We supply a big garden-tool brand, and they want a wire-free robotic lawn mower from us: about 20,000 a year, sold through their dealers to people with large, hilly gardens. It's an upper-middle product, so it has to look and feel solid. But they reopen the price with us every year, so cost matters on every line, and I don't want us tied to odd bought parts with a single source.

It has to keep up to 5,000 m² of lawn cut, going over all of it every two days, with 3 hours of mowing per charge. Cut at least 300 mm wide, height adjustable by the owner without tools from 25 to 90 mm. It must climb 30° slopes and turn without tearing bald patches, which is the main complaint dealers bring back. Keep it under 16 kg, because one person lifts it by one hand, and within 850 × 600 × 300 mm. It lives outdoors and gets hosed down, so IPX5. It has to meet IEC 60335-2-107: stop when it touches something, stop the blades when someone lifts it, and have a stop control that doesn't rely on software.

The brand already sells the charging dock, so that's fixed. It grips two upright metal blades at the nose, 1.9 mm thick, 114 mm apart, tops 164 mm above the ground, and charges 18 V packs at up to 7 A. Dealers do the service: cutters, wheels and battery must come off without opening the sealed electronics.

**Design reasoning**

**What the hill asks for**

I start with the slope, because it decides the layout. I budget 14.5 kg. On 30° the mower needs 14.5 × 9.81 × sin 30° = 71 N to climb, and I add about 12 N for rolling in grass. Grip is harder to get than torque. If every wheel drives, the tyres need a friction of tan 30° = 0.58.

The usual cheap layout is two driven wheels and loose castors. My mass tally puts the centre of gravity about 120 mm behind the front axle. With a wheelbase of 410 mm the tail then carries about 29% on the level. Driving only the front would ask for 0.58 / 0.71 = 0.82, and more when climbing, since weight moves to the tail. Four fixed driven wheels would grip, but they scrub sideways in every turn, and that is the bald-patch complaint.

So I take three driven wheels: two of 220 mm in front and one of 96 mm under the tail, steered ±90°. With the tail wheel across and the front wheels turning against each other, the mower pivots about the middle of its axle and each wheel rolls along its own path. The front gearmotors give 2 × 4.5 / 0.11 = 82 N at rated torque and the tail hub motor 2.4 / 0.048 = 50 N. That is 132 N against 83 N.

**Two discs in a short space**

Between the axle's cradle and the circle that the turning tail wheel sweeps there are about 320 mm, of which the deck's fore-and-aft movement takes 5 as it rises and falls. One 300 mm disc would leave some 7 mm at each end and no room for a guard. Two smaller discs fit, 170 mm apart across the mower. Side by side, their 178 mm blade circles would collide, so I stagger them by 70 mm along it. The centres are then 184 mm apart, the circles clear each other, and the paths still overlap by 8 mm. The cut is 170 + 178 = 348 mm wide.

Each disc carries six stainless 420 blades that swing freely on shoulder screws, so a blade gives way to a stone. A 60 W brushless motor drives each disc directly at 2,800 rpm.

For the cutting height, a single hinged arm would tilt the discs by 15° either way. Two stacked pairs of 156 mm steel links keep them level from 20 to 100 mm. The deck, about 2.3 kg, asks for 2.3 × 9.81 × 0.156 = 3.5 N m at the link pivots, and the lift drive is rated at 4 there. Its worm gear holds without current. The lever only supports the links' rod from below, so the deck can ride up over a bump. At the highest setting the motor housings are 5.5 mm below the chassis floor, so little of that ride is left.

**Axle and steering**

The front axle is a split tube in PA6-GF30, 48 mm outside and 42 inside, clamped round both gearmotors. It rocks ±3° on a lengthwise pin, with rubber buffers 75 mm to each side, so a bump under one wheel rolls the body and the deck less than a fixed axle would. The motor leads leave beside the pin, where the swing hardly moves them.

The tail wheel sits in a bent stainless fork welded to a hollow column. At peak torque it pushes with 4 / 0.048 = 83 N at the ground. The bearings are only 26.5 mm apart, so the upper one sees 83 × 124.5 / 26.5 = 390 N. A moulded bridge holds that bearing, and ribs tie the bridge's posts to each other and to the walls of the well. The hub motor's lead runs up the column's 7 mm bore and makes two loose turns above it. A lug under the steering gear meets a fixed wall at ±93°, so a search in the wrong direction can't wind the lead up.

**Feeling a touch and a lift**

At 0.45 m/s, which the motors can reach, the mower would carry ½ × 14.5 × 0.45² = 1.5 J. The bumper slides 18 mm, and its springs rise from 19 to 54 N together, which absorbs about 0.7 J. The wheels would have to brake away the rest in the 15.5 mm left after the switches open, an average of about 52 N. Wet grass may not give that, so the controller holds the mower to 0.3 m/s. Even at the 16 kg limit that is ½ × 16 × 0.3² = 0.72 J against the springs' 0.66, and on the level about 4 N of braking takes the rest; the speed downhill has to be found by test.

For lift sensing I let the whole shell float 6 mm on six posts. A hand at the grip, skirt or bumper raises the shell before the chassis, and a switch opens after 2 mm. The lift switches and the stop button cut the motor relay directly, without the controller.

**Keeping water out and heat moving**

Vent slots in the electronics box would fail the hose. The main board and the computer sit in a closed PP-GF30 tub under a lid on soft foam, 6 mm squeezed to 4. Four die-cast heat sinks pass through the floor on foam gaskets, with cast stops that set the squeeze. The battery has its own hatch under the nose, ahead of the axle, where it loads the front wheels and leaves the space behind free for the deck.

**Making 20,000 a year**

At this volume moulds pay. I considered a thermoformed shell, but posts, screw bosses and lamp seats would all become extra pieces. The shell is moulded in 3 mm ASA and painted; skirt and bumper are PP, which takes knocks. Moulded walls get about 1° of draft, and 3.5° where two mould halves shut against each other. Links, fork and bumper beam are blanked from sheet. The links' pin holes are reamed in a jig, because their spacing keeps the deck level. Hubs, pinion and lift lever are sintered with their flats. Bearings, screws, seals and most connectors are common types that several makers can offer; the antenna's coaxial M12 connector, the motor driver chips, the motors and the computer and camera modules need a second source agreed early.

**Putting it together and taking it apart**

The tub gets its heat sinks and steering, then links, lift, axle and deck from below. The fork stays empty until the upper bearing is pressed on, so that an anvil can back the column. Boards and lid follow, then the finished shell, whose leads plug in from below. Skirt, bumper, battery, discs and front wheels come last. A dealer changes blades by one screw each, a front wheel by one nut under a soft cap, and the battery by four hatch screws. The lid stays shut for all of these, but not for a new tail wheel: its lead runs up the column to the main board.

**Check against the brief**

- Size: met, about 750 × 512 × 259 mm.
- Mass: not shown yet. The 14.5 kg budget leaves 1.5 kg for the wheel brakes, the tail wheel's plug, the tail's touch switch and any larger pack, whose masses are still unknown; to be confirmed on the scale. For the lift by one hand, the load on the grip's screws and the shell's posts has to be worked out.
- Cutting width: met, 348 mm. Height: met, 20 to 100 mm, motor-driven. I expect the deck to sag about 1.6 mm, which setting the height encoder's zero on the finished mower takes out, and to rock ±0.4° in its bushes.
- 30° slope: met for torque, missed for standing still after a stop; grip on wet grass to be tested. Going down, the tail gets light, so the controller slows the mower there. There is no holding brake: after a stop the shorted motor windings let the mower creep on a steep slope. Each of the three wheel drives needs a brake that a spring closes when the relay opens; its torque, room, holding current and cost have to be worked out.
- Turning without bald patches: the wheels roll through the turn, provided the controller steers the tail wheel only while it rolls; to be tested on soft turf. I expect the steering column to tilt by about 0.4° under load.
- 3 hours: with 2.5 Ah cells the pack would hold 18 V × 10 Ah = 180 Wh, which at a 60 W mean is exactly 3 hours with no reserve. The discs alone would draw 2 × 0.2 × 293 = 117 W at rated torque, so that would do only for grass cut little and often. The pack therefore has 3.5 Ah cells, about 100 g heavier in all: 18 × 14 = 252 Wh is 3 hours at 84 W, which must also hold the brakes open. That is still below the discs' 117 W, so heavy grass shortens the run, to less than 2.2 hours at that load, since the wheels and electronics draw on the pack too, and a mean above 84 W needs a larger pack. To be tested.
- 5,000 m² in two days: 0.3 × 0.348 m is 376 m²/h. With a third lost to overlaps and turns, that takes 6.7 charges, about 37 hours with 2.5 on the dock for each. So it must mow at night too, which some towns forbid and the brand has yet to be asked about, and 11 of the 48 hours are left for rain and slow descents: to be tested in a hilly garden, together with the run time.
- IPX5, the closed tub's heat in the sun and IEC 60335-2-107: to be tested. Even at 0.3 m/s I expect the bumper to reach its end stop on a steep wet slope: 30° pulls with 71 N, and the springs end at 54. Stiffer springs or a longer travel must be worked out with the brakes before release. Stopping at a touch is missed at the tail: the bumper feels only the nose, and the tail, which swings out as the mower pivots, needs a touch switch too.
- Dock: met, blades 1.9 mm thick, 114 mm apart, tops at 164 mm, with a 10 A fuse in the charging path for the 7 A.
- Service: met for cutters, front wheels and battery; missed for the tail wheel, whose lead is plugged in under the lid. It needs a sealed plug at the fork, where room has to be found.
- No boundary wire: a satellite antenna on top and a stereo camera at the front guide it; to be tested under trees.
- Second sources: still open for the antenna's coaxial connector, the motor driver chips, the motors and the computer and camera modules.
- Solid feel: to be judged on a sample, since the floating shell may rattle.
- Cost: not costed; parts, moulds and assembly need a price before release.

**Still to do**

The model below has no wheel brakes, no plug for the tail wheel and no touch switch at the tail yet.

1. Build and test the brakes, bumper springs and speed limits on a wet slope; release waits for all three.
2. Design the tail wheel's plug and the tail's touch switch; release waits for both.
3. Test the 3.5 Ah cells, for life too: 5,000 m² take over three charges a day, so the usual 300 to 500 cycles last three to five months. Longer-lived cells of the same size hold less, so the pack may have to grow, and the moulds of tub and hatch wait for this.

design.py (build123d, millimetres) builds the pieces and their assembly, and ends with product, the parts list, where each made piece names the folder of its shop programs. Its other words: bodies: what moves as one, the first standing still; joins: how the copies of a body hold; joints: a tree, each at 0 in the pose drawn; holds_by: the pair that keeps a setting, or hand, or load; stops: copies that meet at the end of a range; loops: pins that close a linkage; couples: gears, screws, belts and cables; followers: pushed along until they touch; rolls: how it runs on the floor; springs: their two ends; cables: drawn only; order: each copy with the way it comes from, and how far; show: about six seconds of the product at work; along: threaded on before the wire is fixed; bends: pressed aside as the other moves; yearly: how many are made in a year; spec: the ratings, loads, sizes and flows of such a product; drives: what moves each axis. Part 1 of 4:

FILE: design.py
"""Three-wheel, wire-free robotic lawn mower. x runs from the nose to the tail with 0 at the front axle; the left side is -y."""

import math
from functools import cache

from build123d import *


SIDES = (-1, 1)


def tan(degrees):
    return math.tan(math.radians(degrees))


def polar(r, degrees, at=(0, 0)):
    return at[0] + r * math.cos(math.radians(degrees)), at[1] + r * math.sin(math.radians(degrees))


def both(half):
    """The corners on the right side, and their mirror images."""
    return [*half, *[(x, -y, *rest) for x, y, *rest in reversed(half) if y]]


def pair(*spots):
    return [(x, side * y, *rest) for x, y, *rest in spots for side in SIDES]


def oblong(x0, x1, y0, y1, r=0):
    return [(x0, y0, r), (x1, y0, r), (x1, y1, r), (x0, y1, r)]


def front(half):
    """A front outline (y, z) from its right half."""
    return [*half, *[(-y, *rest) for y, *rest in reversed(half) if y]]


# ---------------------------------------------------------------- sizes
DRAFT, PIN_DRAFT, SHUT_OFF = 1, 0.55, 3.5  # the last for edges at which the halves of a mould shut on each other
WALL, ROOT_R = 3, 1.2  # the last in the inside corners of the mouldings

# Spine: x, height of the crown, (y, z) of the crown's edge, (y, z) of the chamfer's foot
SPINE = [(-196, 146, 73, 144, 81, 139), (-130, 186, 80, 181, 90, 173), (-64, 211, 90, 204, 105, 196), (2, 227, 99, 218, 119, 210),
         (68, 238, 104, 226, 125, 217), (134, 244, 107, 230, 128, 221), (200, 247, 110, 232, 131, 224), (266, 247, 112, 233, 132, 225),
         (332, 245, 113, 232, 133, 224), (398, 240, 110, 228, 130, 221), (464, 232, 90, 223, 106, 217), (530, 221, 52, 217, 64, 212)]
SHOULDER = 46  # slope from the chamfer down to the flank
# Nose and wheel arch, from the middle round to the flank: crest, outer edge of the band, inner end (x, y), deck heights from there to the crest
FENDER = [((-222, 0, 139), (-235, 0, 104), (-20, 0), (187, 182, 174, 160)),
          ((-216, 58, 140), (-229, 62, 104), (-20, 18), (187, 182, 175, 161)),
          ((-199, 110, 141), (-211, 118, 104), (-19, 36), (188, 185, 178, 163)),
          ((-175, 154, 145), (-186, 166, 104), (-18, 54), (190, 190, 181, 164)),
          ((-152, 184, 155), (-157, 205, 105), (-16, 72), (194, 194, 184, 171)),
          ((-133, 196, 173), (-134, 224, 124), (-12, 86), (198, 198, 192, 185)),
          ((-108, 198, 201), (-111, 224, 175), (-4, 96), (202, 202, 201, 203)),
          ((-72, 197, 229), (-73, 224, 215), (8, 102), (205, 207, 211, 220)),
          ((-25, 197, 246), (-26, 227, 239), (25, 105), (208, 213, 220, 232)),
          ((24, 196, 248), (25, 226, 240), (48, 106), (211, 216, 224, 236)),
          ((66, 181, 239), (70, 211, 220), (80, 106), (214, 218, 224, 231)),
          ((112, 150, 228), (116, 185, 194), (122, 103), (216, 219, 222, 225)),
          ((170, 116, 220), (170, 156, 182), (170, 92), (216, 217, 218, 219))]
HULL_PLAN = [(-230, 172, 0), (356, 172, 70), (463, 117, 50), (487, 50, 130)]
HULL_LEVELS = [(66, -2), (208, 2), (248, 28)]  # height, inset
STEP_PLAN = [(100, 224, 0), (496, 224, 205)]
STEP_LEVELS = [(72, -3), (132, 2), (170, 44)]
STEP_X, STEP_TOP, STEP_SLOPE = 121, 163, 18
STEP_SIDE = [(90, 20), (520, 20), (520, 176), (185, 176, 150), (90, 143)]
TROUGH = [(-215, 69, 0), (-60, 53, 8)]  # at TROUGH_Z; the walls lean out
TROUGH_Z, TROUGH_LEAN = 145, 17
SHELL_Z, NOSE_Z = 106, 110  # lower edge behind and before the wheels
ARCH = [(-130, 106), (-117, 154), (-84, 200), (-42, 226), (0, 233), (42, 226), (82, 205), (107, 186), (STEP_X, 173.7)]  # its rear edge leans by SHUT_OFF
ARCH_PLAN = [(-150, 195), (55, 195), (105, 160), (150, 160), (150, 280), (-150, 280)]

WHEEL_HOUSING, HOUSING_Z = [(40, 154.2), (129, 154.2, 3.8), (129, 230), (127.4, 230), (127.4, 155.8, 2.2), (40, 155.8)], 123  # a wall behind each wheel
HOUSING_EDGE = [(0, 100), (160, 100), (160, 159), (126, 179.5), (0, 179.5)]  # at z = 100; from there its upright edge leans by SHUT_OFF

TONGUE_NOTCH = [(99, 95), (64, 121, 12)]  # (y, z)
LAMP = [(73, 119.5, 5), (194, 118, 24), (211, 135, 4), (203, 175, 0.8), (195, 151, 30), (168, 136, 90), (125, 132, 300), (73, 131, 5)]  # (y, z)
LAMP_REBATE, LAMP_LAND = 1.6, 2.2
GATE_ROOM = 0.7  # for what is left of the gate, at the inner end of each lens and round the rain sensor
LAMP_BOARD_AT, LAMP_BOARD_TURN, LAMP_BOARD_Z = (-177, 127), 64, 119
LAMP_BOARD_L, LAMP_BOARD_W, LAMP_SPAN = 66, 14, 80
LAMP_WALL, LAMP_FOOT, LAMP_ROOF, LAMP_COLLAR = 1.6, -2, 12, 4  # the sealed case, with heights from the board's underside
LAMP_TOP = LAMP_ROOF + LAMP_WALL
SCOOP = [(-113, 94, 2), (-83, 135, 14), (20, 135, 200), (96, 129, 2), (96, 121, 2), (0, 117, 200), (-60, 106, 200)]
SCOOP_FLOOR = [(-130, 165), (-60, 186, 200), (10, 202, 300), (110, 214)]  # (x, z)
HANDLE_WINDOW, HANDLE_X = front([(53, 148, 5), (64, 156, 5), (64, 180, 4), (46, 180, 2), (46, 199, 5)]), 453  # (y, z); it runs up behind the grip
HANDLE_PLATE = front([(57, 142, 4), (73, 153, 4), (73, 195, 4), (57, 205, 4)])
HANDLE_GRIP = front([(66, 176.5, 3), (66, 194, 4), (55, 201.5, 4)])
GRIP_BAR, GRIP_BACK = oblong(-43, 43, 177.6, 196.2, 3), 478  # the fingers hook behind it
GRIP_SCREWS, GRIP_SEAT = [(s * 57, 190) for s in SIDES], 473  # (y, z), and x of their washers

# Screws: pilot, clearance and boss for 4.2 and for 2.9
PILOT, CLEAR, BOSS = 3.3, 4.6, 8.8
SMALL_PILOT, SMALL_CLEAR, SMALL_BOSS = 2.3, 3.3, 6.2
PCB = 1.6

# Camera and hood. Hood: x, height of the crown, (y, z) of the crease, (y, z) low on the side
HOOD = [(-116, 238.5, 51, 236, 73, 190), (-54, 241, 65, 238, 82, 198), (8, 243, 76, 238.5, 89, 206), (70, 244, 83, 238, 93, 214)]
HOOD_PLAN = [(-125, 100, 0), (20, 100, 0), (40, 81, 14), (66, 36, 0)]
HOOD_BROW = [(-130, 150), (-38, 150), (-108, 236.6), (-108, 264), (-130, 264)]  # (x, z): cut away at the front
HOOD_WALL, HOOD_SCREWS = 2.2, pair((-5, 52, 219, 19), (32, 22, 227, 13.6))  # x, y, seat, depth
HOOD_RIBS, HOOD_RIB_TOP = [-58 + 5 * k for k in range(12)], [(-70, 213), (10, 229)]  # low on each side: x, and (x, z) of their upper ends
CAMERA_X, CAMERA_DEPTH, CAMERA_Z = -80, 28, 190
CAMERA_FACE = front([(61, CAMERA_Z, 5), (61, 206, 8), (48, 234, 6)])  # (y, z)
CAMERA_GLASS = front([(58, 200, 8), (35, 230, 8)])
CAMERA_SCREWS = [(s * y, z) for y, z in ((55.5, 195.5), (51, 216.5), (43.5, 229)) for s in SIDES]
CAMERA_FEET, CAMERA_GASKET = pair((-66, 30)), (2, 1.3)  # the gasket free and squeezed
BEZEL_T, BEZEL_STOP_D = 3.5, 5.4  # the stops round its screws set the squeeze
LENS_SPAN, LENS_Z, SENSOR_Z, MODULE_SCREW_Y = 60, 212, 222, 20

# Antenna, display, stop button, rain sensor, charging blades
DOME_X, DOME_R, DOME_TOP, RING_R = 122, 72, 259, 56
DRUM_R, DRUM_Z, SPIGOT_D, SPIGOT_Z = 69.5, 246, 6, 250
DOME_SCREWS = [polar(46, a, (DOME_X, 0)) for a in (0, 120, 240)]
PANEL_BACK, CONSOLE_Z = 292, 228
CONSOLE = [(160, 30, 0), (213, 91, 16), (326, 87, 26), (361, 0, 190)]
KEY_WINDOW, KEY_Z, FILM_T = oblong(208, 277, -47, 47, 13), 245, 0.5
KEYS, LCD_X = [(262, y) for y in (-30, -10, 10, 30)], 230
KEY_CAPS, KEY_TOP = [oblong(x - 6.5, x + 6.5, y - 7, y + 7, 4) for x, y in KEYS], KEY_Z + 1.2
LCD_LENS = both([(LCD_X - 16, 33, 2), (LCD_X - 7, 41, 2), (LCD_X + 7, 41, 2), (LCD_X + 16, 33, 2)])
DISPLAY_Z, DISPLAY_BOARD = 235, oblong(206, 288, -58, 58, 3)
DISPLAY_SCREWS, PANEL_SCREWS = pair((214, 53), (278, 53)), pair((222, 74), (280, 74))
PANEL_GASKET = (2, 1.3)  # free and squeezed
DISPLAY_GROMMET, RAIN_GROMMET = pair((196, 42))
DISPLAY_SOCKET_X, DRAINS = 211, pair((305, 70))
STOP_TOP, STOP_TRAVEL, STOP_FOOT, STOP_GUIDE_Z = 254, 5, 219, 243.5
STOP_SECTION = [(100, 200), (100, 237), (61, 245.5, 10), (47, STOP_TOP - 1, 6), (0, STOP_TOP + 1, 900)]  # (y, z)
STOP_POSTS, STOP_POST_D, STOP_GUIDE_D, STOP_SEAT = pair((315, 40)), 6.2, 12.4, 249  # under the middle of the button
STOP_BORE = oblong(-3.3, 3.3, -4, 4, 3.2)  # oval, so that one end can go down first
STOP_MAGNET, STOP_SENSOR, STOP_CABLE_HOLE = (332.5, 0, 236.5), (312, 0, 237.5), (301, 0)  # the magnet's face; the switch opens in the first quarter of the travel
RAIN_X, RAIN_Z, RAIN_SPAN = 428, 232, 11
RAIN = oblong(RAIN_X - 8, RAIN_X + 8, -14, 14, 7.5)
BLADE_Y, CONTACT_T, CONTACT_FOOT_Z = 57, 1.9, 133
CONTACT = [(-203, 143), (-203, 156, 2), (-196, 164, 2), (-187, 163, 1), (-186, 157, 1), (-181, 162, 1), (-174, 162, 1), (-174, 143)]  # (x, z)
CONTACT_SCREWS = [(-186, s * BLADE_Y + 11) for s in SIDES]
PAD_AT, PAD_SLOPE, PAD_L, PAD_W, PAD_T = (-188, 151.4), 21, 41, 14, 1.5

# Bumper and skirt
BUMPER_R, BUMPER_NOSE, BUMPER_Y, BUMPER_END = 404, -240, 244, -134
BUMPER_CENTRE, BUMPER_TOP, BUMPER_SEAM, BUMPER_WALL = (BUMPER_NOSE + BUMPER_R, 0), 108.5, 81, 2.5
BUMPER_LOW = (95, 84)  # lower edge in the middle and at the ends
# The travel is the braking distance from full speed, and the way to the switches' opening
BUMPER_TRAVEL, BEAM_Z, BEAM_T = 18, 93, 2.66
GUIDE_D, BEAM_SLOT_WS = 8.6, (12.6, 9.4, 9.4)  # the wide slot lets one end give alone
BEAM_BREAK = 0.4  # the edges that a hand meets under the nose
BEAM_BACK, GUIDE_FLOATS = -171.5, (4.5, 0.75, 0.75)  # a hand under the bumper tips it up, and it lifts the shell
BUMPER_SCREWS = [polar(386, 180 + s * a, BUMPER_CENTRE) for a in (9.5, 15, 31) for s in SIDES]
BUMPER_GUIDES, BUMPER_SPRING_Y, BUMPER_SPRING_X = [(-181, 0), *pair((-100, 100))], 40, -191
BUMPER_MAGNETS, BUMPER_SENSORS, SENSOR_TOP = pair((-127.5, 93)), pair((-116, 93)), 108.5  # the switches open after 2.5
SKIRT_PLAN = [(100, 228, 0), (142, 252, 30), (505, 252, 240)]
SKIRT_Z, SKIRT_SHOULDER, SKIRT_TOP, SKIRT_WALL, SKIRT_SEAM = 53, 98, SHELL_Z - 0.2, 2.5, 354  # the seam leans by SHUT_OFF
SKIRT_CENTRE, SKIRT_R = (265, 12), 240
SKIRT_FRONT = [(60, 50), (106, 50), (STEP_X, 104), (STEP_X, 110), (60, 110)]  # (x, z): cut away behind the wheel
COMB_TOP, COMB_FINS = 87, [16 + 5.2 * k for k in range(10)]  # angles about SKIRT_CENTRE
SKIRT_SCREWS = pair((146, 212, 27), (315, 210, 27), (373, 194, 27), (434, 148, 27))  # x, y, depth

# Front wheels; their own z runs outward from WHEEL_Y
AXLE_Z, WHEEL_Y, WHEEL_R, TYRE_R, RIM_R, WHEEL_W = 110, 190, 110, 100.5, 97.5, 55
STUD_PITCHES, SPOKES = 14, 5
POCKET_TOP = [(-34, -74, 4), (-13, -89, 8), (29, -86, 2), (21, -17, 2), (-12, -22, 4)]
POCKET_FLOOR = [(-14, -71, 2), (-12, -77, 2), (16, -75, 2), (10, -31, 2), (-2, -31, 2)]
SPOKE_RIDGE = [(18.5, -21, 51.2), (29.5, -82, 55.9)]  # ends of its crest
HUB_AF, HUB_Z, HUB_L, WHEEL_SHAFT_D, WHEEL_SHAFT_FLAT = 24, 6, 16, 12, 4.5
HUB_POCKET = HUB_AF + 0.3  # the nut clamps the rim on the hub
COVER_SEAT, CAP_SEAT, CAP_Z, RIM_WEB = HUB_Z + HUB_L + 3, 22, 56.5, 15

# Rocking axle
TUBE_D, GEARMOTOR_D, TUBE_END, THRUST_X, SWING = 48, 42, 185, 26.9, 3  # the swing that the wheel arches leave
AXLE_SCREWS = [*[(s * 29, y) for y in (-160, -92, 92, 160) for s in SIDES], *pair((0, 42))]
AXLE_EAR, FLANGE_Y = 33.5, 176
PIVOT_D, SADDLE_X, AXLE_CABLE_Y, BUFFER_Y, SWING_STOP_Y = 10, 31.2, 22, 75, 58
CRADLE_Y, CRADLE_Z, CRADLE_SCREWS = 80, 77, pair((-37.5, 68), (40, 68))

# Chassis tub, lid and battery bay
TUB_PLAN, TUB_WALL, TUB_POST = [(-30, 86, 6), (446, 86, 30)], 3, (150, 15)
SUMP_Z, FLOOR_Z, WELL_Z, FLANGE_Z, RIM_Z, LID_Z, LID_TOP = 147, 180, 116, 193, 196, 200, 210
TUB_SIDE = [(-60, 230), (-60, SUMP_Z), (95, SUMP_Z, 3), (97, FLOOR_Z, 2), (356, FLOOR_Z, 2), (359, WELL_Z, 5), (470, WELL_Z), (470, 230)]  # (x, z)
FLANGE = [(-28, 80, 0), (-28, 99.5, 4), (4, 99.5, 4), (10, 104.5, 4), (45, 104.5, 3), (45, 120.2, 2), (83, 120.2, 2), (83, 99.5, 3), (388, 99.5, 4), (394, 104.5, 4), (424, 104.5, 10), (450, 87, 8)]
NOSE_PLATE, NOSE_PLATE_Z = [(-188, 60, 10), (-143, 122, 8), (-88, 122, 8), (-62, 90, 8), (-36, 90, 3), (-36, 74, 0), (-29.5, 74, 0)], 120
LID_SCREWS, LID_HOLE, LID_LIP, SEAL_NIBS = pair((-21, 94), (105, 94), (190, 94), (275, 94), (360, 94), (443, 83)), 5.4, 3.6, 28
# The shell lies on six posts and floats on their sleeves. The middle pair locates it; the others stand in slots
SHELL_SCREWS = pair((-132, 110, 148, 16), (71, 95, FLANGE_Z, 31), (405, 95, FLANGE_Z, 33))  # x, y, seat, depth
SHELL_FLOAT, SHELL_POST_D, SLEEVE_D, SLEEVE_FLANGE, SLEEVE_HOLE, SLEEVE_SLOT = 6, 10, 6, (12, 1.2), 6.8, 10
# The front lift switch stands on the flange over the axle, where the chassis doesn't bend away from the shell; the rear one looks through the lid
LIFT_SENSORS = [(25, 95, 198, 0), (353, -59, 198, -90)]  # x, y, seat, turn
LIFT_MAGNETS = [(*polar(-15, turn, (x, y)), z + 13) for x, y, z, turn in LIFT_SENSORS]  # their faces; the switches open when the shell has risen by 2
BAY, BAY_Z, HATCH_Z, HATCH_SCREWS = oblong(-151, -47, -74, 74, 8), 68.75, 66, pair((-140, 79.5), (-58, 79.5))
BATTERY, BATTERY_SOCKET = (94, 136, 45), (-64, -18)  # 5S4P of 18650 cells, and the mouth of its XT60 socket
BAY_X = (BAY[0][0] + BAY[1][0]) / 2
SINK_X, SINK_Y, SINK_L, SINK_W, SINK_FINS = 68, 47, 46, 68, 5
COMPUTER_X, COMPUTER_Z = 285, 194
COMPUTER_SCREWS = pair(*[(COMPUTER_X + s * 58, 34) for s in SIDES])
RADIO, RADIO_AT, RADIO_HOLES = (100, 20, 1), (160, 30), ((-40, 0), (40, 0))  # the antenna for 4G and Wi-Fi, level with the computer
RADIO_SCREWS = [(RADIO_AT[0] + x, RADIO_AT[1] + y) for x, y in RADIO_HOLES]
SINKS = [*pair((SINK_X, SINK_Y, SUMP_Z)), *[(COMPUTER_X + s * 24, 0, FLOOR_Z) for s in SIDES]]  # under the motor drivers, and under the computer
SINK_HOLES = [(a * 18.5, b * 29.5) for a in SIDES for b in SIDES]
SINK_SCREWS = [(x + u, y + v, z) for x, y, z in SINKS for u, v in SINK_HOLES]
BOARD_Z, BOARD_SCREWS = 161, [*pair((-16, 70), (86, 47)), (25, 0)]
MAIN_BOARD = [(-23, 79, 3), (90, 79, 3), (90, 9, 2), (48, 9, 3)]
MAIN_FUSE, FUSE_PEG = (1, 54), 2.4
PLUGS = {"battery": (-15, 47), "thermistor": (-8, 22), "charger": (-15, -45), "lamps": (-17, -25), "left bumper": (-17, -19), "right bumper": (-17, 19), "computer": (-16, 0),
         "left wheel": (45, -28), "right wheel": (45, 28), "left disc": (45, -66), "right disc": (45, 66), "rear wheel": (45, -47), "steering": (45, 47), "lift": (32.5, 47),
         "zero": (11, 72), "display": (12, -72), "stop": (0, -72), "front lift": (-17, 25), "rear lift": (-17, -59)}
BOARD_POSTS = pair((37.5, 58))  # under the motor plugs
FLOOR_GROMMETS = [(53.5, 0, SUMP_Z), (78.5, 0, SUMP_Z), *pair((335, 56, FLOOR_Z)), (175, 62, FLOOR_Z)]
FRONT_GROMMETS, BATTERY_GROMMET = [(-22, 178), (22, 178)], (-86, 36)  # (y, z) and (x, y)
# The cores in the front grommets: y and z from the middle, diameter
LEFT_CORES = {"minus": (-2.5, 2.5, 3), "plus": (2.5, 2.5, 3), "lamps": (-3, -2.5, 2.8), "bumper": (3, -2.5, 2.2)}
RIGHT_CORES = {"minus": (-3.6, 2.5, 3.4), "thermistor": (0, 2.5, 2.2), "plus": (3.6, 2.5, 3.4), "bumper": (-3, -2.5, 2.2), "lift": (3, -2.5, 2.2)}
GROMMET_HOLE, VENT, VENT_HOLE = 20, (400, 40), 12  # every plug passes a grommet's hole
# The shell's leads are plugged from below once it is on: in the walls of the steering well, and on the nose plate
SOCKETS, SOCKET_Z, SOCKET_D = {"Display": (372, -1), "Stop": (392, -1), "Camera": (372, 1), "Antenna": (392, 1)}, 172, 12  # x, side
NOSE_SOCKET, NOSE_SOCKET_SCREW = (-103, -120, NOSE_PLATE_Z + 9.5), (-87, -108, NOSE_PLATE_Z + 9)  # its mouth, and the seat of its lug
SHELL_CABLE_HOLES = [(-5, 0), (DOME_X - 22, 0)]

# Steering and rear wheel
REAR_X, REAR_R, REAR_W, HUB_MOTOR_D, REAR_PITCHES = 410, 48, 78, 78, 9
FORK_T, FORK_W, FORK_SPAN, FORK_Z, FORK_END = 3.04, 36, 92, 103, 35
MODULE, GEAR_TEETH, PINION_TEETH, GEAR_Z, GEAR_W = 1.5, 37, 17, 133, 8
PINION_AT = (REAR_X, -MODULE * (GEAR_TEETH + PINION_TEETH) / 2)
LOWER_BEARING_Z, UPPER_BEARING_Z, COLUMN_TOP, COLUMN_BORE, COLUMN_FLAT, SPIGOT_FLAT = 121, 148, 158, 7, 6.2, 5.5
LOWER_SEAT, UPPER_SEAT, RING_GRIP = 29.7, 25.7, 0.08  # outside of the bearings' tolerance rings
STEER_STOP, LUG_HALF, LUG_Z = 93, 14, 127  # a lug under the gear meets a wall of the tub, so the fork can't wind up its lead
BRIDGE = [(370.5, 29, 6), (370.5, -65, 6), (440, -70, 7), (440, 50, 6)]
BRIDGE_Z, BRIDGE_SCREWS = 145.5, [(378, 24), (378, -58), (433, -63), (433, 40)]
WELL_RIB_TOP = 138  # ribs tie the bridge's posts to each other and to the well's walls, against the rear wheel's push
BRIDGE_HOLE, COLLAR_SLIDE = 5.2, 0.6  # the far collar is oblong by so much each way, for the scatter between the two mouldings
COLLAR, COLLAR_BORE = [(0, 6.6), (3, 6.5)], [(0, 4.47), (2.3, 4.5), (3, 5)]  # depth, radius
STEER_MOTOR_SCREWS, ZERO_MAGNET_Y, ZERO_SENSOR = [polar(13, a, PINION_AT) for a in (0, 180)], 21, (REAR_X, 36)

# Cutting deck; its own z is 0 at the blades
CUT, CUT_LOW, CUT_HIGH = 70, 20, 100  # cutting height as drawn, and its range
DISCS, DISC_R, BLADES, BLADE_R = [(185, -85), (255, 85)], 80, 6, 64
BLADE_L, BLADE_W, BLADE_T, BLADE_HEEL, BLADE_BEVEL, BLADE_HOLE = 36, 18, 0.61, 11.5, 20, 6.3
DISC_SCREWS, DISC_SEAT, DISC_COLLAR, DISC_HUB_D, SPINDLE_D, SPINDLE_FLAT = [polar(14, a) for a in (30, 150, 270)], 13.5, 16.5, 37, 8, 3
SHIELD = [(88, -182, 3), (240, -182, 96), (352, 12, 96), (352, 182, 96), (88, 182, 3)]
SHIELD_Z, SHIELD_RIM, SHIELD_TEETH, DECK_WALL = 19.5, -5, [s * y for y in (94, 116, 138, 160, 179) for s in SIDES], 2.5
SPINDLE_Z, SPINDLE_SCREWS, HOUSING_D, HOUSING_TOP = 27, [polar(17, a) for a in (90, 210, 330)], 63, 74.5
CARRIER = [(146, -122, 10), (240, -122, 8), (240, -60, 20), (296, 40, 20), (296, 122, 10), (200, 122, 8), (200, 60, 20), (146, -40, 20)]
CARRIER_SCREWS = [(153, -115), (230, -70), (158, -45), (288, 115), (210, 70), (283, 46)]
LINK_X, LINK_ZS, LINK_L, LINK_H, LINK_T, LINK_Y, PIN_D = 64, (125, 153), 156, 16, 3.04, 120.3, 6
PIN_GRIP, ROD_BORE, BRACKET_BORE, FORK_BORE = LINK_T + 17.2, PIN_D + 0.15, 13, 14.2
BUSH_D, BUSH_L, BUSH_FLANGE, BUSH_Y = 8, 15, 12, LINK_Y - 1.1  # the pins run in bushes, so the deck rocks by 0.4 degrees each way
ROD_AT, ROD_D, LEVER_AT, LEVER_L, LEVER_R, LEVER_W = 61, 10, (157, 150), 43, 9, 12
BRACKET_X, BRACKET_Y, BRACKET_T, BRACKET_FOOT, BRACKET_LEG = (141, 205), 6.5, 1.9, 28, 49
BRACKET_SCREWS = [(172, -13), (197, -13)]
LIFT_RIB_X, LIFT_RIB_YS, LIFT_RIB_H = (101, 208), (-22, 5), 17  # inside the tub, over the bracket's foot: they take the deck's weight to the step in the floor
LIFT_MOTOR_SCREWS = [(LEVER_AT[0] + x, LEVER_AT[1] + z) for x in (-11, 28) for z in (-13, 13)]
GEARMOTOR_SHAFT_D, GEARMOTOR_FLAT, LIFT_SHAFT_D, LIFT_FLAT = 6, 2.4, 10, 3.5
MID_CUT = (CUT_LOW + CUT_HIGH) / 2  # the links are level here


# ---------------------------------------------------------------- drawing aids
def outline(corners, inset=0, z=0):
    """A closed wire through corners (x, y, radius), moved inward by inset."""
    spots = [Vector(c[0], c[1], z) for c in corners]
    hand = math.copysign(1, sum(a.cross(b).Z for a, b in zip(spots, spots[1:] + spots[:1])))
    bends = []
    for k, spot in enumerate(spots):
        come, go = (spot - spots[k - 1]).normalized(), (spots[(k + 1) % len(spots)] - spot).normalized()
        spot += Vector(0, 0, hand).cross(come + go) * (inset / (1 + come.dot(go)))
        if radius := corners[k][2] if len(corners[k]) > 2 else 0:
            radius = max(radius - inset * math.copysign(1, come.cross(go).Z * hand), 0.3)
            half = math.acos(come.dot(go)) / 2
            leg = radius * math.tan(half)
            bends.append((spot - come * leg, spot + (go - come).normalized() * radius * (1 / math.cos(half) - 1), spot + go * leg))
        else:
            bends.append((spot,))
    edges = []
    for bend, following in zip(bends, bends[1:] + bends[:1]):
        edges += [Edge.make_three_point_arc(*bend)] if len(bend) > 1 else []
        edges.append(Edge.make_line(bend[-1], following[0]))
    return Wire(edges)


def profile(corners, inset=0):
    return Face(outline(corners, inset))


def stack(corners, levels, wall=0, on=Plane.XY):
    """A ruled loft of one outline through levels (height, inset); with wall, the body that lies so far inside its flanks."""
    if wall:
        line = [Vector(z, inset) for z, inset in levels]
        ways = [(b - a).normalized() * math.copysign(1, b.X - a.X) for a, b in zip(line, line[1:])]
        shifts = [Vector(0, 0, 1).cross(a + b) / (1 + a.dot(b)) for a, b in zip(ways, ways[1:])]
        shifts = [Vector(0, 1 / ways[0].X), *shifts, Vector(0, 1 / ways[-1].X)]
        levels = [tuple(spot + shift * wall)[:2] for spot, shift in zip(line, shifts)]
    return Solid.make_loft([on * outline(corners, inset, z) for z, inset in levels], ruled=True)


def prism(corners, z0, z1, draft=DRAFT, inset=0, on=Plane.XY):
    """An outline drawn from z0 to z1, narrowing by draft."""
    if not draft:
        return on * Solid.extrude(Face(outline(corners, inset, z0)), (0, 0, z1 - z0))
    return stack(corners, [(z0, inset), (z1, inset + abs(z1 - z0) * tan(draft))], on=on)


def peg(at, d, z0, z1, draft=DRAFT, on=Plane.XY):
    """A round boss or hole of d at z0, narrowing by draft toward z1."""
    foot, high = Plane((at[0], at[1], z0), x_dir=(1, 0, 0), z_dir=(0, 0, z1 - z0)), abs(z1 - z0)
    return on * (Solid.make_cone(d / 2, d / 2 - high * tan(draft), high, foot) if draft else Solid.make_cylinder(d / 2, high, foot))


def cored(at, d, mouth, floor):
    """A hole that a slim pin forms, of d at its mouth."""
    return peg(at, d, mouth, floor, PIN_DRAFT)


def lead_in(at, d, mouth, way):
    """The chamfer of a bore that runs from its mouth up (1) or down (-1)."""
    return peg(at, d + 1, mouth, mouth + way, 40)


def rib(a, b, thick, z0, z1, draft=0.6, on=Plane.XY):
    """A rib from a to b, thick at its root z0."""
    a, b = Vector(*a[:2]), Vector(*b[:2])
    side = Vector(0, 0, thick / 2).cross((b - a).normalized())
    return prism([tuple(p)[:2] for p in (a - side, b - side, b + side, a + side)], z0, z1, draft, on=on)


def slab(x0, x1, y0, y1, z0, z1):
    return Solid.make_box(abs(x1 - x0), abs(y1 - y0), abs(z1 - z0), Plane((min(x0, x1), min(y0, y1), min(z0, z1))))


def under(z):
    return slab(-400, 700, -400, 400, z - 400, z)


def over(z):
    return slab(-400, 700, -400, 400, z, z + 400)


def turned(points, at=(0, 0), inset=0):
    """A profile (r, z, corner radius) revolved about an upright axis; what lies beyond the axis is dropped."""
    section = profile(points, inset)
    if min(p[0] for p in points) < 0:
        section = section.cut(profile(oblong(-500, 0, -500, 500))).face()
    return Pos(*at) * Solid.revolve(Plane.XZ * section, 360, Axis.Z)


def arc_wall(r0, r1, start, end, z0, z1):
    """A curved rib about the z axis between two angles, thick at its root z0."""
    lean = abs(z1 - z0) * tan(0.6)
    wedge = [(0, 0), *[polar(2 * r1, a) for a in (start, (start + end) / 2, end)]]
    return turned([(r0, z0), (r1, z0), (r1 - lean, z1), (r0 + lean, z1)]) & prism(wedge, z0, z1, 0.6)


def corners_of(shape, inside, where):
    """The sharp inside, or outside, corners of a solid; where picks them by their middles."""
    normals = {}
    for face in shape.faces():
        for edge in face.edges():
            normal = face.normal_at(edge @ 0.5)
            normals.setdefault(edge, [normal, normal])[1] = normal
    return [edge for edge, (a, b) in normals.items() if where(edge @ 0.5) and a.get_angle(b) > 30 and (a.cross(b).dot(edge % 0.5) < 0) == inside]


def level(*heights):
    return lambda at: any(abs(at.Z - z) < 0.01 for z in heights)


def rounded(shape, where, r=ROOT_R):
    """A body with its outside corners rounded: taken away as a room, it leaves round inside corners."""
    return shape.solid().fillet(r, corners_of(shape, False, where))


def flipped(shape, side):
    """The right-hand shape, or its mirror image for the left."""
    return shape if side > 0 else shape.mirror(Plane.XZ)


def across(corners, y0, y1, inset=0):
    """A side outline (x, z) drawn across from y0 to y1."""
    return prism(corners, -y0, -y1, 0, inset, Plane.XZ)


def along(corners, x0, x1, draft=0, inset=0):
    """A front outline (y, z) drawn along from x0 to x1."""
    return prism(corners, x0, x1, draft, inset, Plane.YZ)


def sculpted(rows, wall, smooth):
    """A solid whose creases run through the like points of closed sections; the points of the slice smooth lie on one fair face.
    With wall, the body that lies so far inside. The end sections lie square to x."""
    rows, count = [[Vector(p) for p in row] for row in rows], len(rows[0])

    def creases():
        return [Edge.make_spline([row[k] for row in rows], parameters=list(range(len(rows)))) for k in range(count)]

    if wall:
        fair = [line.geom_adaptor() for line in creases()]
        hand = math.copysign(1, sum(a.cross(b).X for a, b in zip(rows[0], rows[0][1:] + rows[0][:1])) * fair[0].DN(0, 1).X())
        for i, row in enumerate(rows):
            shifts = []
            for k, spot in enumerate(row):
                along = Vector(1, 0, 0) * fair[k].DN(i, 1).X() if i in (0, len(rows) - 1) else Vector(fair[k].DN(i, 1))
                a, b = (along.cross(way).normalized() * hand for way in (spot - row[k - 1], row[(k + 1) % count] - spot))
                shifts.append((a + b) * (wall / (1 + a.dot(b))))
            rows[i] = [spot + shift for spot, shift in zip(row, shifts)]
    lines = creases()
    faces = Shell.make_loft([Wire([line]) for line in lines[smooth]]).faces()
    faces += [Face.make_surface_from_curves(lines[k], lines[(k + 1) % count]) for k in range(count) if not smooth.start <= k < smooth.stop - 1]
    for i in (0, -1):
        ends = [e for face in faces for e in face.edges() if all(any((Vector(v) - p).length < 0.01 for p in rows[i]) for v in e.vertices())]
        faces.append(Face(Wire(ends)))
    return Solid(Shell(faces))


# ---------------------------------------------------------------- the skin
@cache
def spine(wall=0):
    rows = []
    for x, crown, y_edge, z_edge, y_foot, z_foot in SPINE:
        reach = min(52, (z_foot - 120) * 0.8)
        half = [(x, y_edge, z_edge), (x, y_foot, z_foot), (x, y_foot + reach, z_foot - reach * tan(SHOULDER)), (x, y_foot + reach, 60)]
        rows.append([(x, -y_edge, z_edge), (x, 0, crown), *both(half)[:-1]])
    return sculpted(rows, wall, slice(0, 3))


@cache
def fender(wall=0):
    half = []
    for crest, edge, inner, heights in FENDER:
        deck = [(inner[0] + (crest[0] - inner[0]) * k / 4, inner[1] + (crest[1] - inner[1]) * k / 4, z) for k, z in enumerate(heights)]
        flare = 1 + (edge[2] - 54) * tan(2) / 220
        half.append([*deck, crest, edge, (edge[0], edge[1] * flare, 54), (*inner, 54)])
    return sculpted([[(x, -y, z) for x, y, z in row] for row in half[:0:-1]] + half, wall, slice(0, 5))


@cache
def hull(wall=0):
    return stack(both(HULL_PLAN), HULL_LEVELS, wall)


@cache
def step(wall=0):
    ridge, foot = STEP_TOP + 172 * tan(STEP_SLOPE), STEP_TOP - 68 * tan(STEP_SLOPE)
    with BuildPart() as body:
        add(stack(both(STEP_PLAN), STEP_LEVELS, wall))
        add(along(front([(240, 20), (240, foot), (0, ridge)]), 90, 520, inset=wall), mode=Mode.INTERSECT)
        add(across(STEP_SIDE, -250, 250, wall), mode=Mode.INTERSECT)
    return body.part


@cache
def skin(wall=0):
    """The body's outer form, or with wall what lies so far inside it."""
    with BuildPart() as body:
        add(spine(wall))
        add(hull(wall), mode=Mode.INTERSECT)
        add(stack(both(TROUGH), [(TROUGH_Z - 30, 30 * tan(TROUGH_LEAN)), (TROUGH_Z + 100, -100 * tan(TROUGH_LEAN))], -wall), mode=Mode.SUBTRACT)
        add(fender(wall))
        add(step(wall))
    return body.part


def openings(grow=0):
    """All that is cut from the shell's lower edge: the floor, the wheel arches and the notch for the bumper's tongue."""
    arch = [Vector(x, 0, z) + Vector(x, 0, z - NOSE_Z).normalized() * grow for x, z in ARCH]
    corners = [arch[-1], Vector(arch[-1].X + (arch[-1].Z - 60) * tan(SHUT_OFF), 0, 60), Vector(ARCH[0][0] - 10, 0, 60), arch[0]]
    side = Face(Wire([Edge.make_spline(arch), *[Edge.make_line(a, b) for a, b in zip(corners, corners[1:])]]))
    wheel_room = Solid.extrude(Pos(0, 150, 0) * side, (0, 150, 0)) & prism(ARCH_PLAN, 40, 260, 0, -grow)
    floor = [(-300, 0), (600, 0), (600, SHELL_Z + grow), (20, SHELL_Z + grow), (0, NOSE_Z + grow), (-300, NOSE_Z + grow)]
    return [across(floor, -300, 300), *[flipped(wheel_room, s) for s in SIDES], along(front(TONGUE_NOTCH), -300, -205, inset=-grow)]


def scoop_ramp(lift):
    """All that lies so far above the floor of the scoops."""
    return across([*[(x, z + lift, *r) for x, z, *r in SCOOP_FLOOR], (110, 270), (-130, 270)], 60, 170)


def wells(wall=0):
    """The sunk seats for the scoop inserts, the console and the rain sensor, grown by wall."""
    scoop = prism(SCOOP, 150, 240, -DRAFT, 0.8 - wall) & scoop_ramp(-wall)
    return [*[flipped(scoop, s) for s in SIDES], *[prism(plan, z - wall, 262, -DRAFT, -gap - wall) for plan, z, gap in ((both(CONSOLE), CONSOLE_Z, 0.3), (RAIN, RAIN_Z, GATE_ROOM))]]


@cache
def shell_body(wall=0):
    """The skin with its sunk seats and the antenna's drum."""
    with BuildPart() as body:
        add(skin(wall))
        add(wells(wall), mode=Mode.SUBTRACT)
        add(peg((DOME_X, 0), 2 * (DRUM_R - wall) + 0.8, 220, DRUM_Z - wall))
    return body.part


@cache
def shell_room(gap=0):
    """The shell's hollow, less gap. The creases of nose, flanks, drum and wells are rounded in it."""
    def crease(at):
        scoop, tail, arch = 90 < abs(at.Y) < 140 and at.X < 100, at.X > 445 and at.Z > 210, 100 < at.X < 130 and at.Z < 160
        return at.Z > NOSE_Z and not (scoop or tail or arch)

    return rounded(shell_body(WALL + gap), crease, WALL / 2)


def lamp_board_place(side):
    """Its +y looks at the lens."""
    return Location((LAMP_BOARD_AT[0], side * LAMP_BOARD_AT[1], LAMP_BOARD_Z), (0, 0, 90 - side * (90 - LAMP_BOARD_TURN)))


def pad_place(side):
    return Location((PAD_AT[0], side * BLADE_Y, PAD_AT[1]), (0, -PAD_SLOPE, 0))


LAMP_SCREWS = [tuple((lamp_board_place(s) * Pos(e * LAMP_SPAN / 2, 0, LAMP_FOOT)).position) for s in SIDES for e in SIDES]


def lamp_cutter(side, inset=0):
    return flipped(along(LAMP, -245, -122, inset=inset), side)


def grip_bores(reach):
    return [peg(at, BOSS + 0.5, GRIP_SEAT, reach, 0, Plane.YZ) for at in GRIP_SCREWS]


@cache
def make_shell():
    grip_rib = oblong(GRIP_SEAT, 495, 182, 240)
    with BuildPart() as room:
        add(shell_room())
        add([*[peg(at, SHELL_POST_D, at[2], 245, -0.6) for at in SHELL_SCREWS], *[peg(at, 9.2, at[2], 245, -0.6) for at in LIFT_MAGNETS],
             *[across(grip_rib, y - 2, y + 2) & rib((470, y), (500, y), 1.8, 182, 240, -0.6) for y in [y + s * 6.4 for y, _ in GRIP_SCREWS for s in SIDES]],
             *[peg(at, BOSS, SHELL_Z, 160, -0.6) for at in SKIRT_SCREWS],
             *[peg(at, SMALL_BOSS, at[2], 175, -0.6) for at in LAMP_SCREWS],
             *[peg(at, SMALL_BOSS, CONTACT_FOOT_Z + CONTACT_T, 170, -0.6) for at in CONTACT_SCREWS],
             *[peg(at, 7, at[2], 245, -DRAFT) for at in HOOD_SCREWS],
             *[peg(at, STOP_GUIDE_D - 0.4, STOP_FOOT, CONSOLE_Z - 1, -DRAFT) for at in STOP_POSTS]], mode=Mode.SUBTRACT)
        add([peg(at, 8, 170, CAMERA_Z - WALL, 2) for at in CAMERA_FEET])
    with BuildPart() as shell:
        add(shell_body())
        add([*[peg(at, 14.5, 175, CAMERA_Z, 2) for at in CAMERA_FEET], peg((DOME_X, 0), SPIGOT_D, DRUM_Z - 1, SPIGOT_Z, 2),
             peg(STOP_SENSOR, SMALL_BOSS + 0.3, CONSOLE_Z - 1, STOP_SENSOR[2]), *[peg(at, STOP_GUIDE_D, CONSOLE_Z - 1, STOP_GUIDE_Z, 0.6) for at in STOP_POSTS],
             *[peg(at, 3.4, CONSOLE_Z - 1, STOP_SENSOR[2] + 4) for at in pair((STOP_SENSOR[0] + 12, 6.2))]])
        add(room.part, mode=Mode.SUBTRACT)
        add(openings(), mode=Mode.SUBTRACT)
        # headlights: a rebate for each lens, and the window behind it
        add([lamp_cutter(s).cut(fender(LAMP_REBATE)) for s in SIDES], mode=Mode.SUBTRACT)
        add([lamp_cutter(s, LAMP_LAND).cut(fender(WALL + 2)) for s in SIDES], mode=Mode.SUBTRACT)
        # charging blades: a seat for the pad, and a slot
        seat = prism(oblong(-PAD_L / 2, PAD_L / 2, -PAD_W / 2, PAD_W / 2, 5), 0, 5, -PAD_SLOPE - 2, -0.2)
        slot = oblong(CONTACT[0][0] - 0.3, CONTACT[-1][0] + 0.3, -CONTACT_T / 2 - 0.2, CONTACT_T / 2 + 0.2)
        add([*[pad_place(s) * seat for s in SIDES], *[Pos(0, s * BLADE_Y) * prism(slot, 139, 170, 0) for s in SIDES]], mode=Mode.SUBTRACT)
        add([along(HANDLE_WINDOW, 465, 500), *grip_bores(500)], mode=Mode.SUBTRACT)
        add([shape for at, deep in zip(LIFT_MAGNETS, (6, 22)) for shape in (peg(at, 6.1, at[2], at[2] + 3, 0), cored(at, 5, at[2] + 3, at[2] + deep))], mode=Mode.SUBTRACT)
        add([*[cored(at, PILOT, at[2], at[2] + at[3]) for at in SHELL_SCREWS],
             *[cored(at, PILOT, SHELL_Z, SHELL_Z + at[2]) for at in SKIRT_SCREWS],
             *[cored(at, SMALL_PILOT, at[2], at[2] + 22) for at in LAMP_SCREWS],
             *[cored(at, SMALL_PILOT, CONTACT_FOOT_Z + CONTACT_T, CONTACT_FOOT_Z + 15) for at in CONTACT_SCREWS],
             *[peg(at, SMALL_CLEAR, 180, 250, 0) for at in (*HOOD_SCREWS, *DOME_SCREWS, *PANEL_SCREWS, *CAMERA_FEET)],
             *[peg(at, 3.4, 220, 250, 0) for at in pair((RAIN_X, RAIN_SPAN / 2))],
             cored(STOP_SENSOR, SMALL_PILOT, STOP_SENSOR[2], CONSOLE_Z - 0.5), peg(STOP_CABLE_HOLE, 11, 220, 240, 0),
             *[Pos(*at) * prism(STOP_BORE, STOP_GUIDE_Z, STOP_FOOT, PIN_DRAFT) for at in STOP_POSTS],
             *[peg(at, GROMMET_HOLE, 220, 240, 0) for at in (DISPLAY_GROMMET, RAIN_GROMMET)], *[peg(at, 6, 220, 240, 0) for at in DRAINS],
             *[peg(at, 15, 200, 255, 0) for at in SHELL_CABLE_HOLES]], mode=Mode.SUBTRACT)
    return shell.part


@cache
def make_lens(side):
    with BuildPart() as lens:
        add([lamp_cutter(1, 0.2) & fender(-0.1), lamp_cutter(1, LAMP_LAND) & fender(-0.6)])  # the border, and the raised light guide
        add([fender(LAMP_REBATE - 0.08), prism(oblong(-250, -180, 60, LAMP[0][0] + GATE_ROOM), 100, 150, 0)], mode=Mode.SUBTRACT)
    return flipped(lens.part, side)


@cache
def make_scoop(side):
    with BuildPart() as scoop:
        add(prism(SCOOP, 150, 240, DRAFT, 0.2))
        add(scoop_ramp(0.1), mode=Mode.INTERSECT)
        add(scoop_ramp(2.1), mode=Mode.SUBTRACT)
    return flipped(scoop.part, side)


def liner_room(gap):
    """What lies so far inside the shell, behind the right wheel."""
    edge = prism(HOUSING_EDGE, 100, 250, SHUT_OFF, gap)
    return (shell_room(gap) & edge).fuse(step(WALL + gap))


@cache
def make_liner(side):
    with BuildPart() as liner:
        add(prism(WHEEL_HOUSING, HOUSING_Z, 240, -0.52))
        add(liner_room(0.1), mode=Mode.INTERSECT)
    return flipped(liner.part, side)


@cache
def make_handle():
    with BuildPart() as handle:
        add(along(HANDLE_PLATE, 450, 500, DRAFT) & hull(-2.3))
        add(hull(-0.1), mode=Mode.SUBTRACT)
        add(along(HANDLE_WINDOW, 495, HANDLE_X, DRAFT, 0.05) & hull(-1.2))
        add([along(HANDLE_WINDOW, 495, HANDLE_X + 2.3, DRAFT, 2.35), *grip_bores(500)], mode=Mode.SUBTRACT)
        fillet(corners_of(handle.part, True, lambda at: at.X < HANDLE_X + 3), ROOT_R)
    return handle.part


@cache
def make_grip():
    """A ribbed bar across the top of the recess; its bosses reach through the handle and the shell."""
    with BuildPart() as grip:
        add([along(HANDLE_GRIP, 450, 500, DRAFT) & hull(-5.4)])
        add(hull(-2.36), mode=Mode.SUBTRACT)
        add([shape & hull(-3) for shape in (along(GRIP_BAR, 493, GRIP_BACK, DRAFT), *[peg(at, BOSS, 493, GRIP_SEAT + 0.2, 0.6, Plane.YZ) for at in GRIP_SCREWS])])
        add([along(oblong(-40.4, 40.4, z - 1.5, z + 1.5, 1), GRIP_BACK, 495, DRAFT) & hull(-2.4) for z in (181.7, 186.9, 192.1)], mode=Mode.SUBTRACT)
        add([peg(at, PILOT, GRIP_SEAT, GRIP_SEAT + 12.6, PIN_DRAFT, Plane.YZ) for at in GRIP_SCREWS], mode=Mode.SUBTRACT)
    return grip.part


@cache
def hood_body(wall=0):
    rows = [[(x, -y_edge, z_edge), (x, 0, crown), (x, y_edge, z_edge), (x, y_low, z_low), (x, y_low, 170), (x, -y_low, 170), (x, -y_low, z_low)]
            for x, crown, y_edge, z_edge, y_low, z_low in HOOD]
    with BuildPart() as body:
        add(sculpted(rows, wall, slice(0, 3)))
        add(prism(both(HOOD_PLAN), 160, 250, 2, wall - 2), mode=Mode.INTERSECT)
        add(peg((DOME_X, 0), 2 * (DRUM_R + 1.2 + wall), 200, 255, -DRAFT), mode=Mode.SUBTRACT)
    return body.part

@cache
def make_hood():
    with BuildPart() as room:
        add(rounded(hood_body(HOOD_WALL), lambda at: at.Z > 180))
        add([peg(at, SMALL_BOSS, 200, 250, -0.6) for at in HOOD_SCREWS], mode=Mode.SUBTRACT)
    with BuildPart() as hood:
        add(hood_body())
        band = hood_body(-0.7) & across([*HOOD_RIB_TOP, (10, 180), (-70, 180)], -110, 110)
        add([band & rib((x, -100), (x, 100), 2.8, 195, 235) for x in HOOD_RIBS])
        add(room.part, mode=Mode.SUBTRACT)
        add(spine(-0.1), mode=Mode.SUBTRACT)
        add([across(HOOD_BROW, -110, 110), *[cored(at, SMALL_PILOT, at[2] + 2, at[2] + at[3]) for at in HOOD_SCREWS]], mode=Mode.SUBTRACT)
    return hood.part


@cache
def make_camera_case():
    back = CAMERA_X + CAMERA_DEPTH
    with BuildPart() as case:
        add(along(CAMERA_FACE, CAMERA_X, back, 1.5))
        add([along(oblong(y - 3.5, y + 3.5, CAMERA_Z, CAMERA_Z + 2), CAMERA_X, back, 0.5) for _, y in CAMERA_FEET])
        add(along(CAMERA_FACE, CAMERA_X, back - 2.5, 2, 2.2), mode=Mode.SUBTRACT)
        posts = [*[peg(at, 8, CAMERA_X, back - 1, -2, Plane.YZ) for at in (*CAMERA_SCREWS, *[(y * 1.05, z) for y, z in CAMERA_SCREWS[2:]])],
                 *[along(oblong(y - 3.5, y + 3.5, CAMERA_Z - 5, CAMERA_Z + 10, 3), CAMERA_X, back - 1, -2) for _, y in CAMERA_FEET]]
        add([post & along(CAMERA_FACE, CAMERA_X, back, 1.5, 0.8) for post in posts])
    return case.part


@cache
def make_camera_housing():
    """The casting with its drilled and tapped holes; those for the bezel and the feet are blind."""
    with BuildPart() as housing:
        add(make_camera_case())
        add([drilled(at, way, d, depth) for at, way, d, depth, _ in CAMERA_HOLES], mode=Mode.SUBTRACT)
        add([peg((0, 0), 3, -1, tap, 0, Plane(at, z_dir=way)) for at, way, _, _, tap in CAMERA_HOLES if tap], mode=Mode.SUBTRACT)
    return housing.part


def drilled(at, way, d, depth):
    return Plane(at, z_dir=way) * turned([(0, -1), (d / 2, -1), (d / 2, depth), (0, depth + d / 2 * tan(31))])


# Place, way, drill, its depth, depth of the M3 thread
CAMERA_HOLES = [*[((CAMERA_X, y, z), (1, 0, 0), 2.5, 8, 6.5) for y, z in CAMERA_SCREWS],
                *[((x, y, CAMERA_Z), (0, 0, 1), 2.5, 7, 6) for x, y in CAMERA_FEET],
                *[((CAMERA_X + CAMERA_DEPTH, y, LENS_Z), (-1, 0, 0), d, 3, 0) for y, d in ((-MODULE_SCREW_Y, 3.4), (MODULE_SCREW_Y, 3.4), (0, 6))]]


@cache
def make_bezel():
    face, stop = CAMERA_X - BEZEL_T, CAMERA_X + CAMERA_GASKET[1]
    with BuildPart() as bezel:
        add([along(CAMERA_FACE, CAMERA_X, face, 3), *[peg(at, BEZEL_STOP_D, stop, CAMERA_X, -3, Plane.YZ) for at in CAMERA_SCREWS]])
        add([along(CAMERA_GLASS, CAMERA_X - 1.4, face, -3, -0.2), along(CAMERA_GLASS, CAMERA_X, CAMERA_X - 1.4, 3, 2)], mode=Mode.SUBTRACT)
        add([peg(at, SMALL_CLEAR, stop, face, -2.5, Plane.YZ) for at in CAMERA_SCREWS], mode=Mode.SUBTRACT)
    return bezel.part


@cache
def make_camera_gasket():
    """In the plane of the case's front, (y, z) as (x, y)."""
    with BuildPart() as gasket:
        with BuildSketch():
            add(profile(CAMERA_FACE))
            add(profile(CAMERA_GLASS, 2), mode=Mode.SUBTRACT)
            with Locations(*CAMERA_SCREWS):
                Circle(BEZEL_STOP_D / 2, mode=Mode.SUBTRACT)
        extrude(amount=CAMERA_GASKET[0])
    return gasket.part


@cache
def make_dome():
    """About its own axis, with z = 0 on the drum."""
    top, screws = DOME_TOP - DRUM_Z, [(x - DOME_X, y) for x, y in DOME_SCREWS]
    with BuildPart() as dome:
        with BuildSketch(Plane.XZ):
            with BuildLine():
                TangentArc((0, top), (RING_R - 1.2, top - 4), tangent=(1, 0))
                ThreePointArc((RING_R - 1.2, top - 4), (RING_R, top - 3.3), (RING_R + 1.2, top - 4.5))
                Polyline((RING_R + 1.2, top - 4.5), (DOME_R - 0.8, 3.6), (DOME_R, 2.6), (DOME_R + 0.1, 0), (DOME_R - 3.6, 0), (DOME_R - 4, 2.2), (RING_R - 1.2, top - 6.2))
                TangentArc((0, top - 2.2), (RING_R - 1.2, top - 6.2), tangent=(1, 0))
                Line((0, top - 2.2), (0, top))
            make_face()
        revolve(axis=Axis.Z)
        add([peg(at, SMALL_BOSS, 0, top - 4, -DRAFT) for at in screws])
        add([cored(at, SMALL_PILOT, 0, top - 4.8) for at in screws], mode=Mode.SUBTRACT)
    return dome.part


@cache
def panel_body(wall=0):
    with BuildPart() as body:
        add(prism(both(CONSOLE), CONSOLE_Z - wall, 260, DRAFT, wall))
        add(spine(wall - 1.5), mode=Mode.INTERSECT)
        add([prism(oblong(PANEL_BACK - wall, 400, -120, 120), CONSOLE_Z - 5, 260, -DRAFT),
             peg((DOME_X, 0), 2 * (DRUM_R + 0.6 + wall), CONSOLE_Z - 5, 260, -DRAFT),
             peg((DOME_X, 0), 2 * (DOME_R + 0.5 + wall), DRUM_Z - 0.3 - wall, 260, -2),
             prism(KEY_WINDOW, KEY_Z - wall, 260, -2, -wall)], mode=Mode.SUBTRACT)
    return body.part


@cache
def make_panel():
    with BuildPart() as room:
        add(rounded(panel_body(2), lambda at: at.Z > CONSOLE_Z and (abs(at.Y) > 50 or at.X > 200), 1))
        add([*[peg(at, SMALL_BOSS, DISPLAY_Z + PCB, 250, -DRAFT) for at in DISPLAY_SCREWS], *[peg(at, SMALL_BOSS, CONSOLE_Z, 250, -DRAFT) for at in PANEL_SCREWS]], mode=Mode.SUBTRACT)
    with BuildPart() as panel:
        add(panel_body())
        add(room.part, mode=Mode.SUBTRACT)
        # the rim stands on the gasket, and the bosses on the shell set its squeeze
        add(under(CONSOLE_Z + PANEL_GASKET[1]).cut(*[peg(at, 8, CONSOLE_Z - 1, 240, 0) for at in PANEL_SCREWS]), mode=Mode.SUBTRACT)
        add([*[cored(at, SMALL_PILOT, DISPLAY_Z + PCB, DISPLAY_Z + 8.5) for at in DISPLAY_SCREWS], *[cored(at, SMALL_PILOT, CONSOLE_Z, CONSOLE_Z + 11) for at in PANEL_SCREWS],
             *[prism(hole, 240, 250, 0, -0.2) for hole in (*KEY_CAPS, LCD_LENS)]], mode=Mode.SUBTRACT)
    return panel.part


HORN = 41.5  # where the panel leaves the drum, in degrees about it
PANEL_FOOT = both([(DOME_X + (DRUM_R + 0.5) / math.cos(math.radians(HORN)), 0, DRUM_R - 0.5), (*polar(DRUM_R + 0.5, HORN, (DOME_X, 0)), 0), CONSOLE[1], (PANEL_BACK, 88.2, 1)])
PANEL_GASKET_HOLES = [*[(SMALL_BOSS - 0.2, at) for at in PANEL_SCREWS], *[(GROMMET_HOLE + 4.4, at) for at in (DISPLAY_GROMMET, RAIN_GROMMET)]]


@cache
def make_panel_gasket():
    """It covers the floor under the panel, and hugs the bosses."""
    with BuildPart() as gasket:
        with BuildSketch():
            add(profile(PANEL_FOOT))
            for d, at in PANEL_GASKET_HOLES:
                with Locations(at):
                    Circle(d / 2, mode=Mode.SUBTRACT)
        extrude(amount=PANEL_GASKET[0], dir=(0, 0, 1))
    return gasket.part


FILM_WINDOWS = [*[oblong(x - 6.8, x + 6.8, y - 7.3, y + 7.3, 4.3) for x, y in KEYS], both([(LCD_X - 14, 32, 2), (LCD_X - 6, 39, 2), (LCD_X + 6, 39, 2), (LCD_X + 14, 32, 2)])]


@cache
def make_key_film():
    """It laps over the edge of the display's lens, and seals it."""
    with BuildPart() as film:
        with BuildSketch():
            add(profile(KEY_WINDOW, 0.3))
            add([profile(window) for window in FILM_WINDOWS], mode=Mode.SUBTRACT)
        extrude(amount=FILM_T)
    return film.part


KEYPAD_Z = KEY_Z - 3


@cache
def make_keypad():
    """A mat over the four switches; its ribs stand on the board and press it against the panel."""
    with BuildPart() as keypad:
        with BuildSketch(Plane.XY.offset(KEYPAD_Z)):
            with Locations((KEYS[0][0], 0)):
                RectangleRounded(20, 84, 4)
        extrude(amount=1.1)
        add([prism(cap, KEYPAD_Z + 1, KEY_TOP, 2) for cap in KEY_CAPS])
        add([rib((KEYS[0][0] - 6, y), (KEYS[0][0] + 6, y), 2, KEYPAD_Z + 0.5, DISPLAY_Z + PCB, 2) for y in range(-40, 41, 20)])
    return keypad.part


@cache
def stop_body(wall=0):
    low = CONSOLE_Z + STOP_TRAVEL - wall
    with BuildPart() as body:
        add(stack(both(CONSOLE), [(low, 0.3), (245, 0.6), (258, 15)], wall))
        add(along(front(STOP_SECTION), 280, 370, inset=wall), mode=Mode.INTERSECT)
        add(prism(oblong(100, PANEL_BACK + 0.8 + wall, -120, 120), CONSOLE_Z - 5, 260, -2), mode=Mode.SUBTRACT)
    return body.part


@cache
def make_stop_button():
    with BuildPart() as button:
        add(stop_body())
        add(rounded(stop_body(2.2), lambda at: at.Z > CONSOLE_Z + STOP_TRAVEL - 2), mode=Mode.SUBTRACT)
        x, _, z = STOP_MAGNET
        add([*[peg(at, STOP_POST_D, STOP_TOP - 2.3, STOP_FOOT, PIN_DRAFT) for at in STOP_POSTS], prism(oblong(x - 1.6, x + 4.6, -4.6, 4.6, 1), z - 3, STOP_TOP - 1, -0.6),
             *[rib(polar(8, a, at), polar(-8, a, at), 1.4, STOP_TOP - 2.6, STOP_SEAT) for at in STOP_POSTS for a in (0, 90)]])
        add([*[cored(at, SMALL_PILOT, STOP_FOOT, STOP_FOOT + 22) for at in STOP_POSTS], slab(x - 0.05, x + 3.05, -3.05, 3.05, z - 4, z + 3),
             prism(oblong(x + 0.3, x + 2.7, -2.7, 2.7), z, STOP_TOP - 2.2, 0.6)], mode=Mode.SUBTRACT)
    return button.part


@cache
def make_rain_holder():
    with BuildPart() as holder:
        add(prism(RAIN, RAIN_Z, RAIN_Z + 6, 2))
        add(prism(RAIN, RAIN_Z + 3.5, RAIN_Z + 7, -20, 3), mode=Mode.SUBTRACT)
        add(rib((RAIN_X - 6.5, 0), (RAIN_X + 6.5, 0), 1.8, RAIN_Z + 3, RAIN_Z + 5.8, 3))
        add([peg(at, 3.2, RAIN_Z, RAIN_Z + 4, 0) for at in pair((RAIN_X, RAIN_SPAN / 2))], mode=Mode.SUBTRACT)
    return holder.part


LAMP_BOARD = oblong(-LAMP_BOARD_L / 2, LAMP_BOARD_L / 2, -LAMP_BOARD_W / 2, LAMP_BOARD_W / 2, 2)


@cache
def make_lamp_base():
    """The board lies on its lip, which also locates the cover."""
    ears, under_side = [(s * LAMP_SPAN / 2, 0) for s in SIDES], LAMP_FOOT - 2
    with BuildPart() as base:
        with BuildSketch(Plane.XY.offset(under_side)):
            add(profile(LAMP_BOARD, -3))
            SlotCenterToCenter(LAMP_SPAN, 10)
            with Locations(*ears):
                Circle(SMALL_CLEAR / 2, mode=Mode.SUBTRACT)
        extrude(amount=LAMP_FOOT - under_side)
        add(prism(LAMP_BOARD, LAMP_FOOT, 0, 3, -0.3).cut(prism(LAMP_BOARD, LAMP_FOOT, 0, -3, 1.1)))
    return base.part


@cache
def make_lamp_cover():
    """A clear cup; the ribs in its ends hold the board down, and its collar takes the lead's seal."""
    end = LAMP_BOARD_L / 2
    with BuildPart() as cover:
        add(prism(LAMP_BOARD, LAMP_FOOT, LAMP_TOP, DRAFT, -0.4 - LAMP_WALL))
        add(rounded(prism(LAMP_BOARD, LAMP_FOOT, LAMP_ROOF, DRAFT, -0.4), level(LAMP_ROOF), LAMP_WALL / 2), mode=Mode.SUBTRACT)
        add([rib((s * (end + 1), y), (s * (end - 1.5), y), 1.2, LAMP_ROOF + 0.5, PCB) for s in SIDES for y in (-3, 3)])
        add(peg((0, 0), 6 + 2 * LAMP_WALL, LAMP_TOP, LAMP_TOP - LAMP_COLLAR))
        add(peg((0, 0), 6, LAMP_TOP, LAMP_TOP - LAMP_COLLAR, 0), mode=Mode.SUBTRACT)
    return cover.part


def bent_section(y, z, way_y, way_z, thick, leg_y, leg_z):
    """An angle of sheet, bent at a radius of one thickness; (y, z) is its outer corner."""
    return [(y, z, 2 * thick), (y + way_y * leg_y, z), (y + way_y * leg_y, z + way_z * thick), (y + way_y * thick, z + way_z * thick, thick),
            (y + way_y * thick, z + way_z * leg_z), (y, z + way_z * leg_z)]


CONTACT_FOOT, CONTACT_LEG = (-194, -178), 18
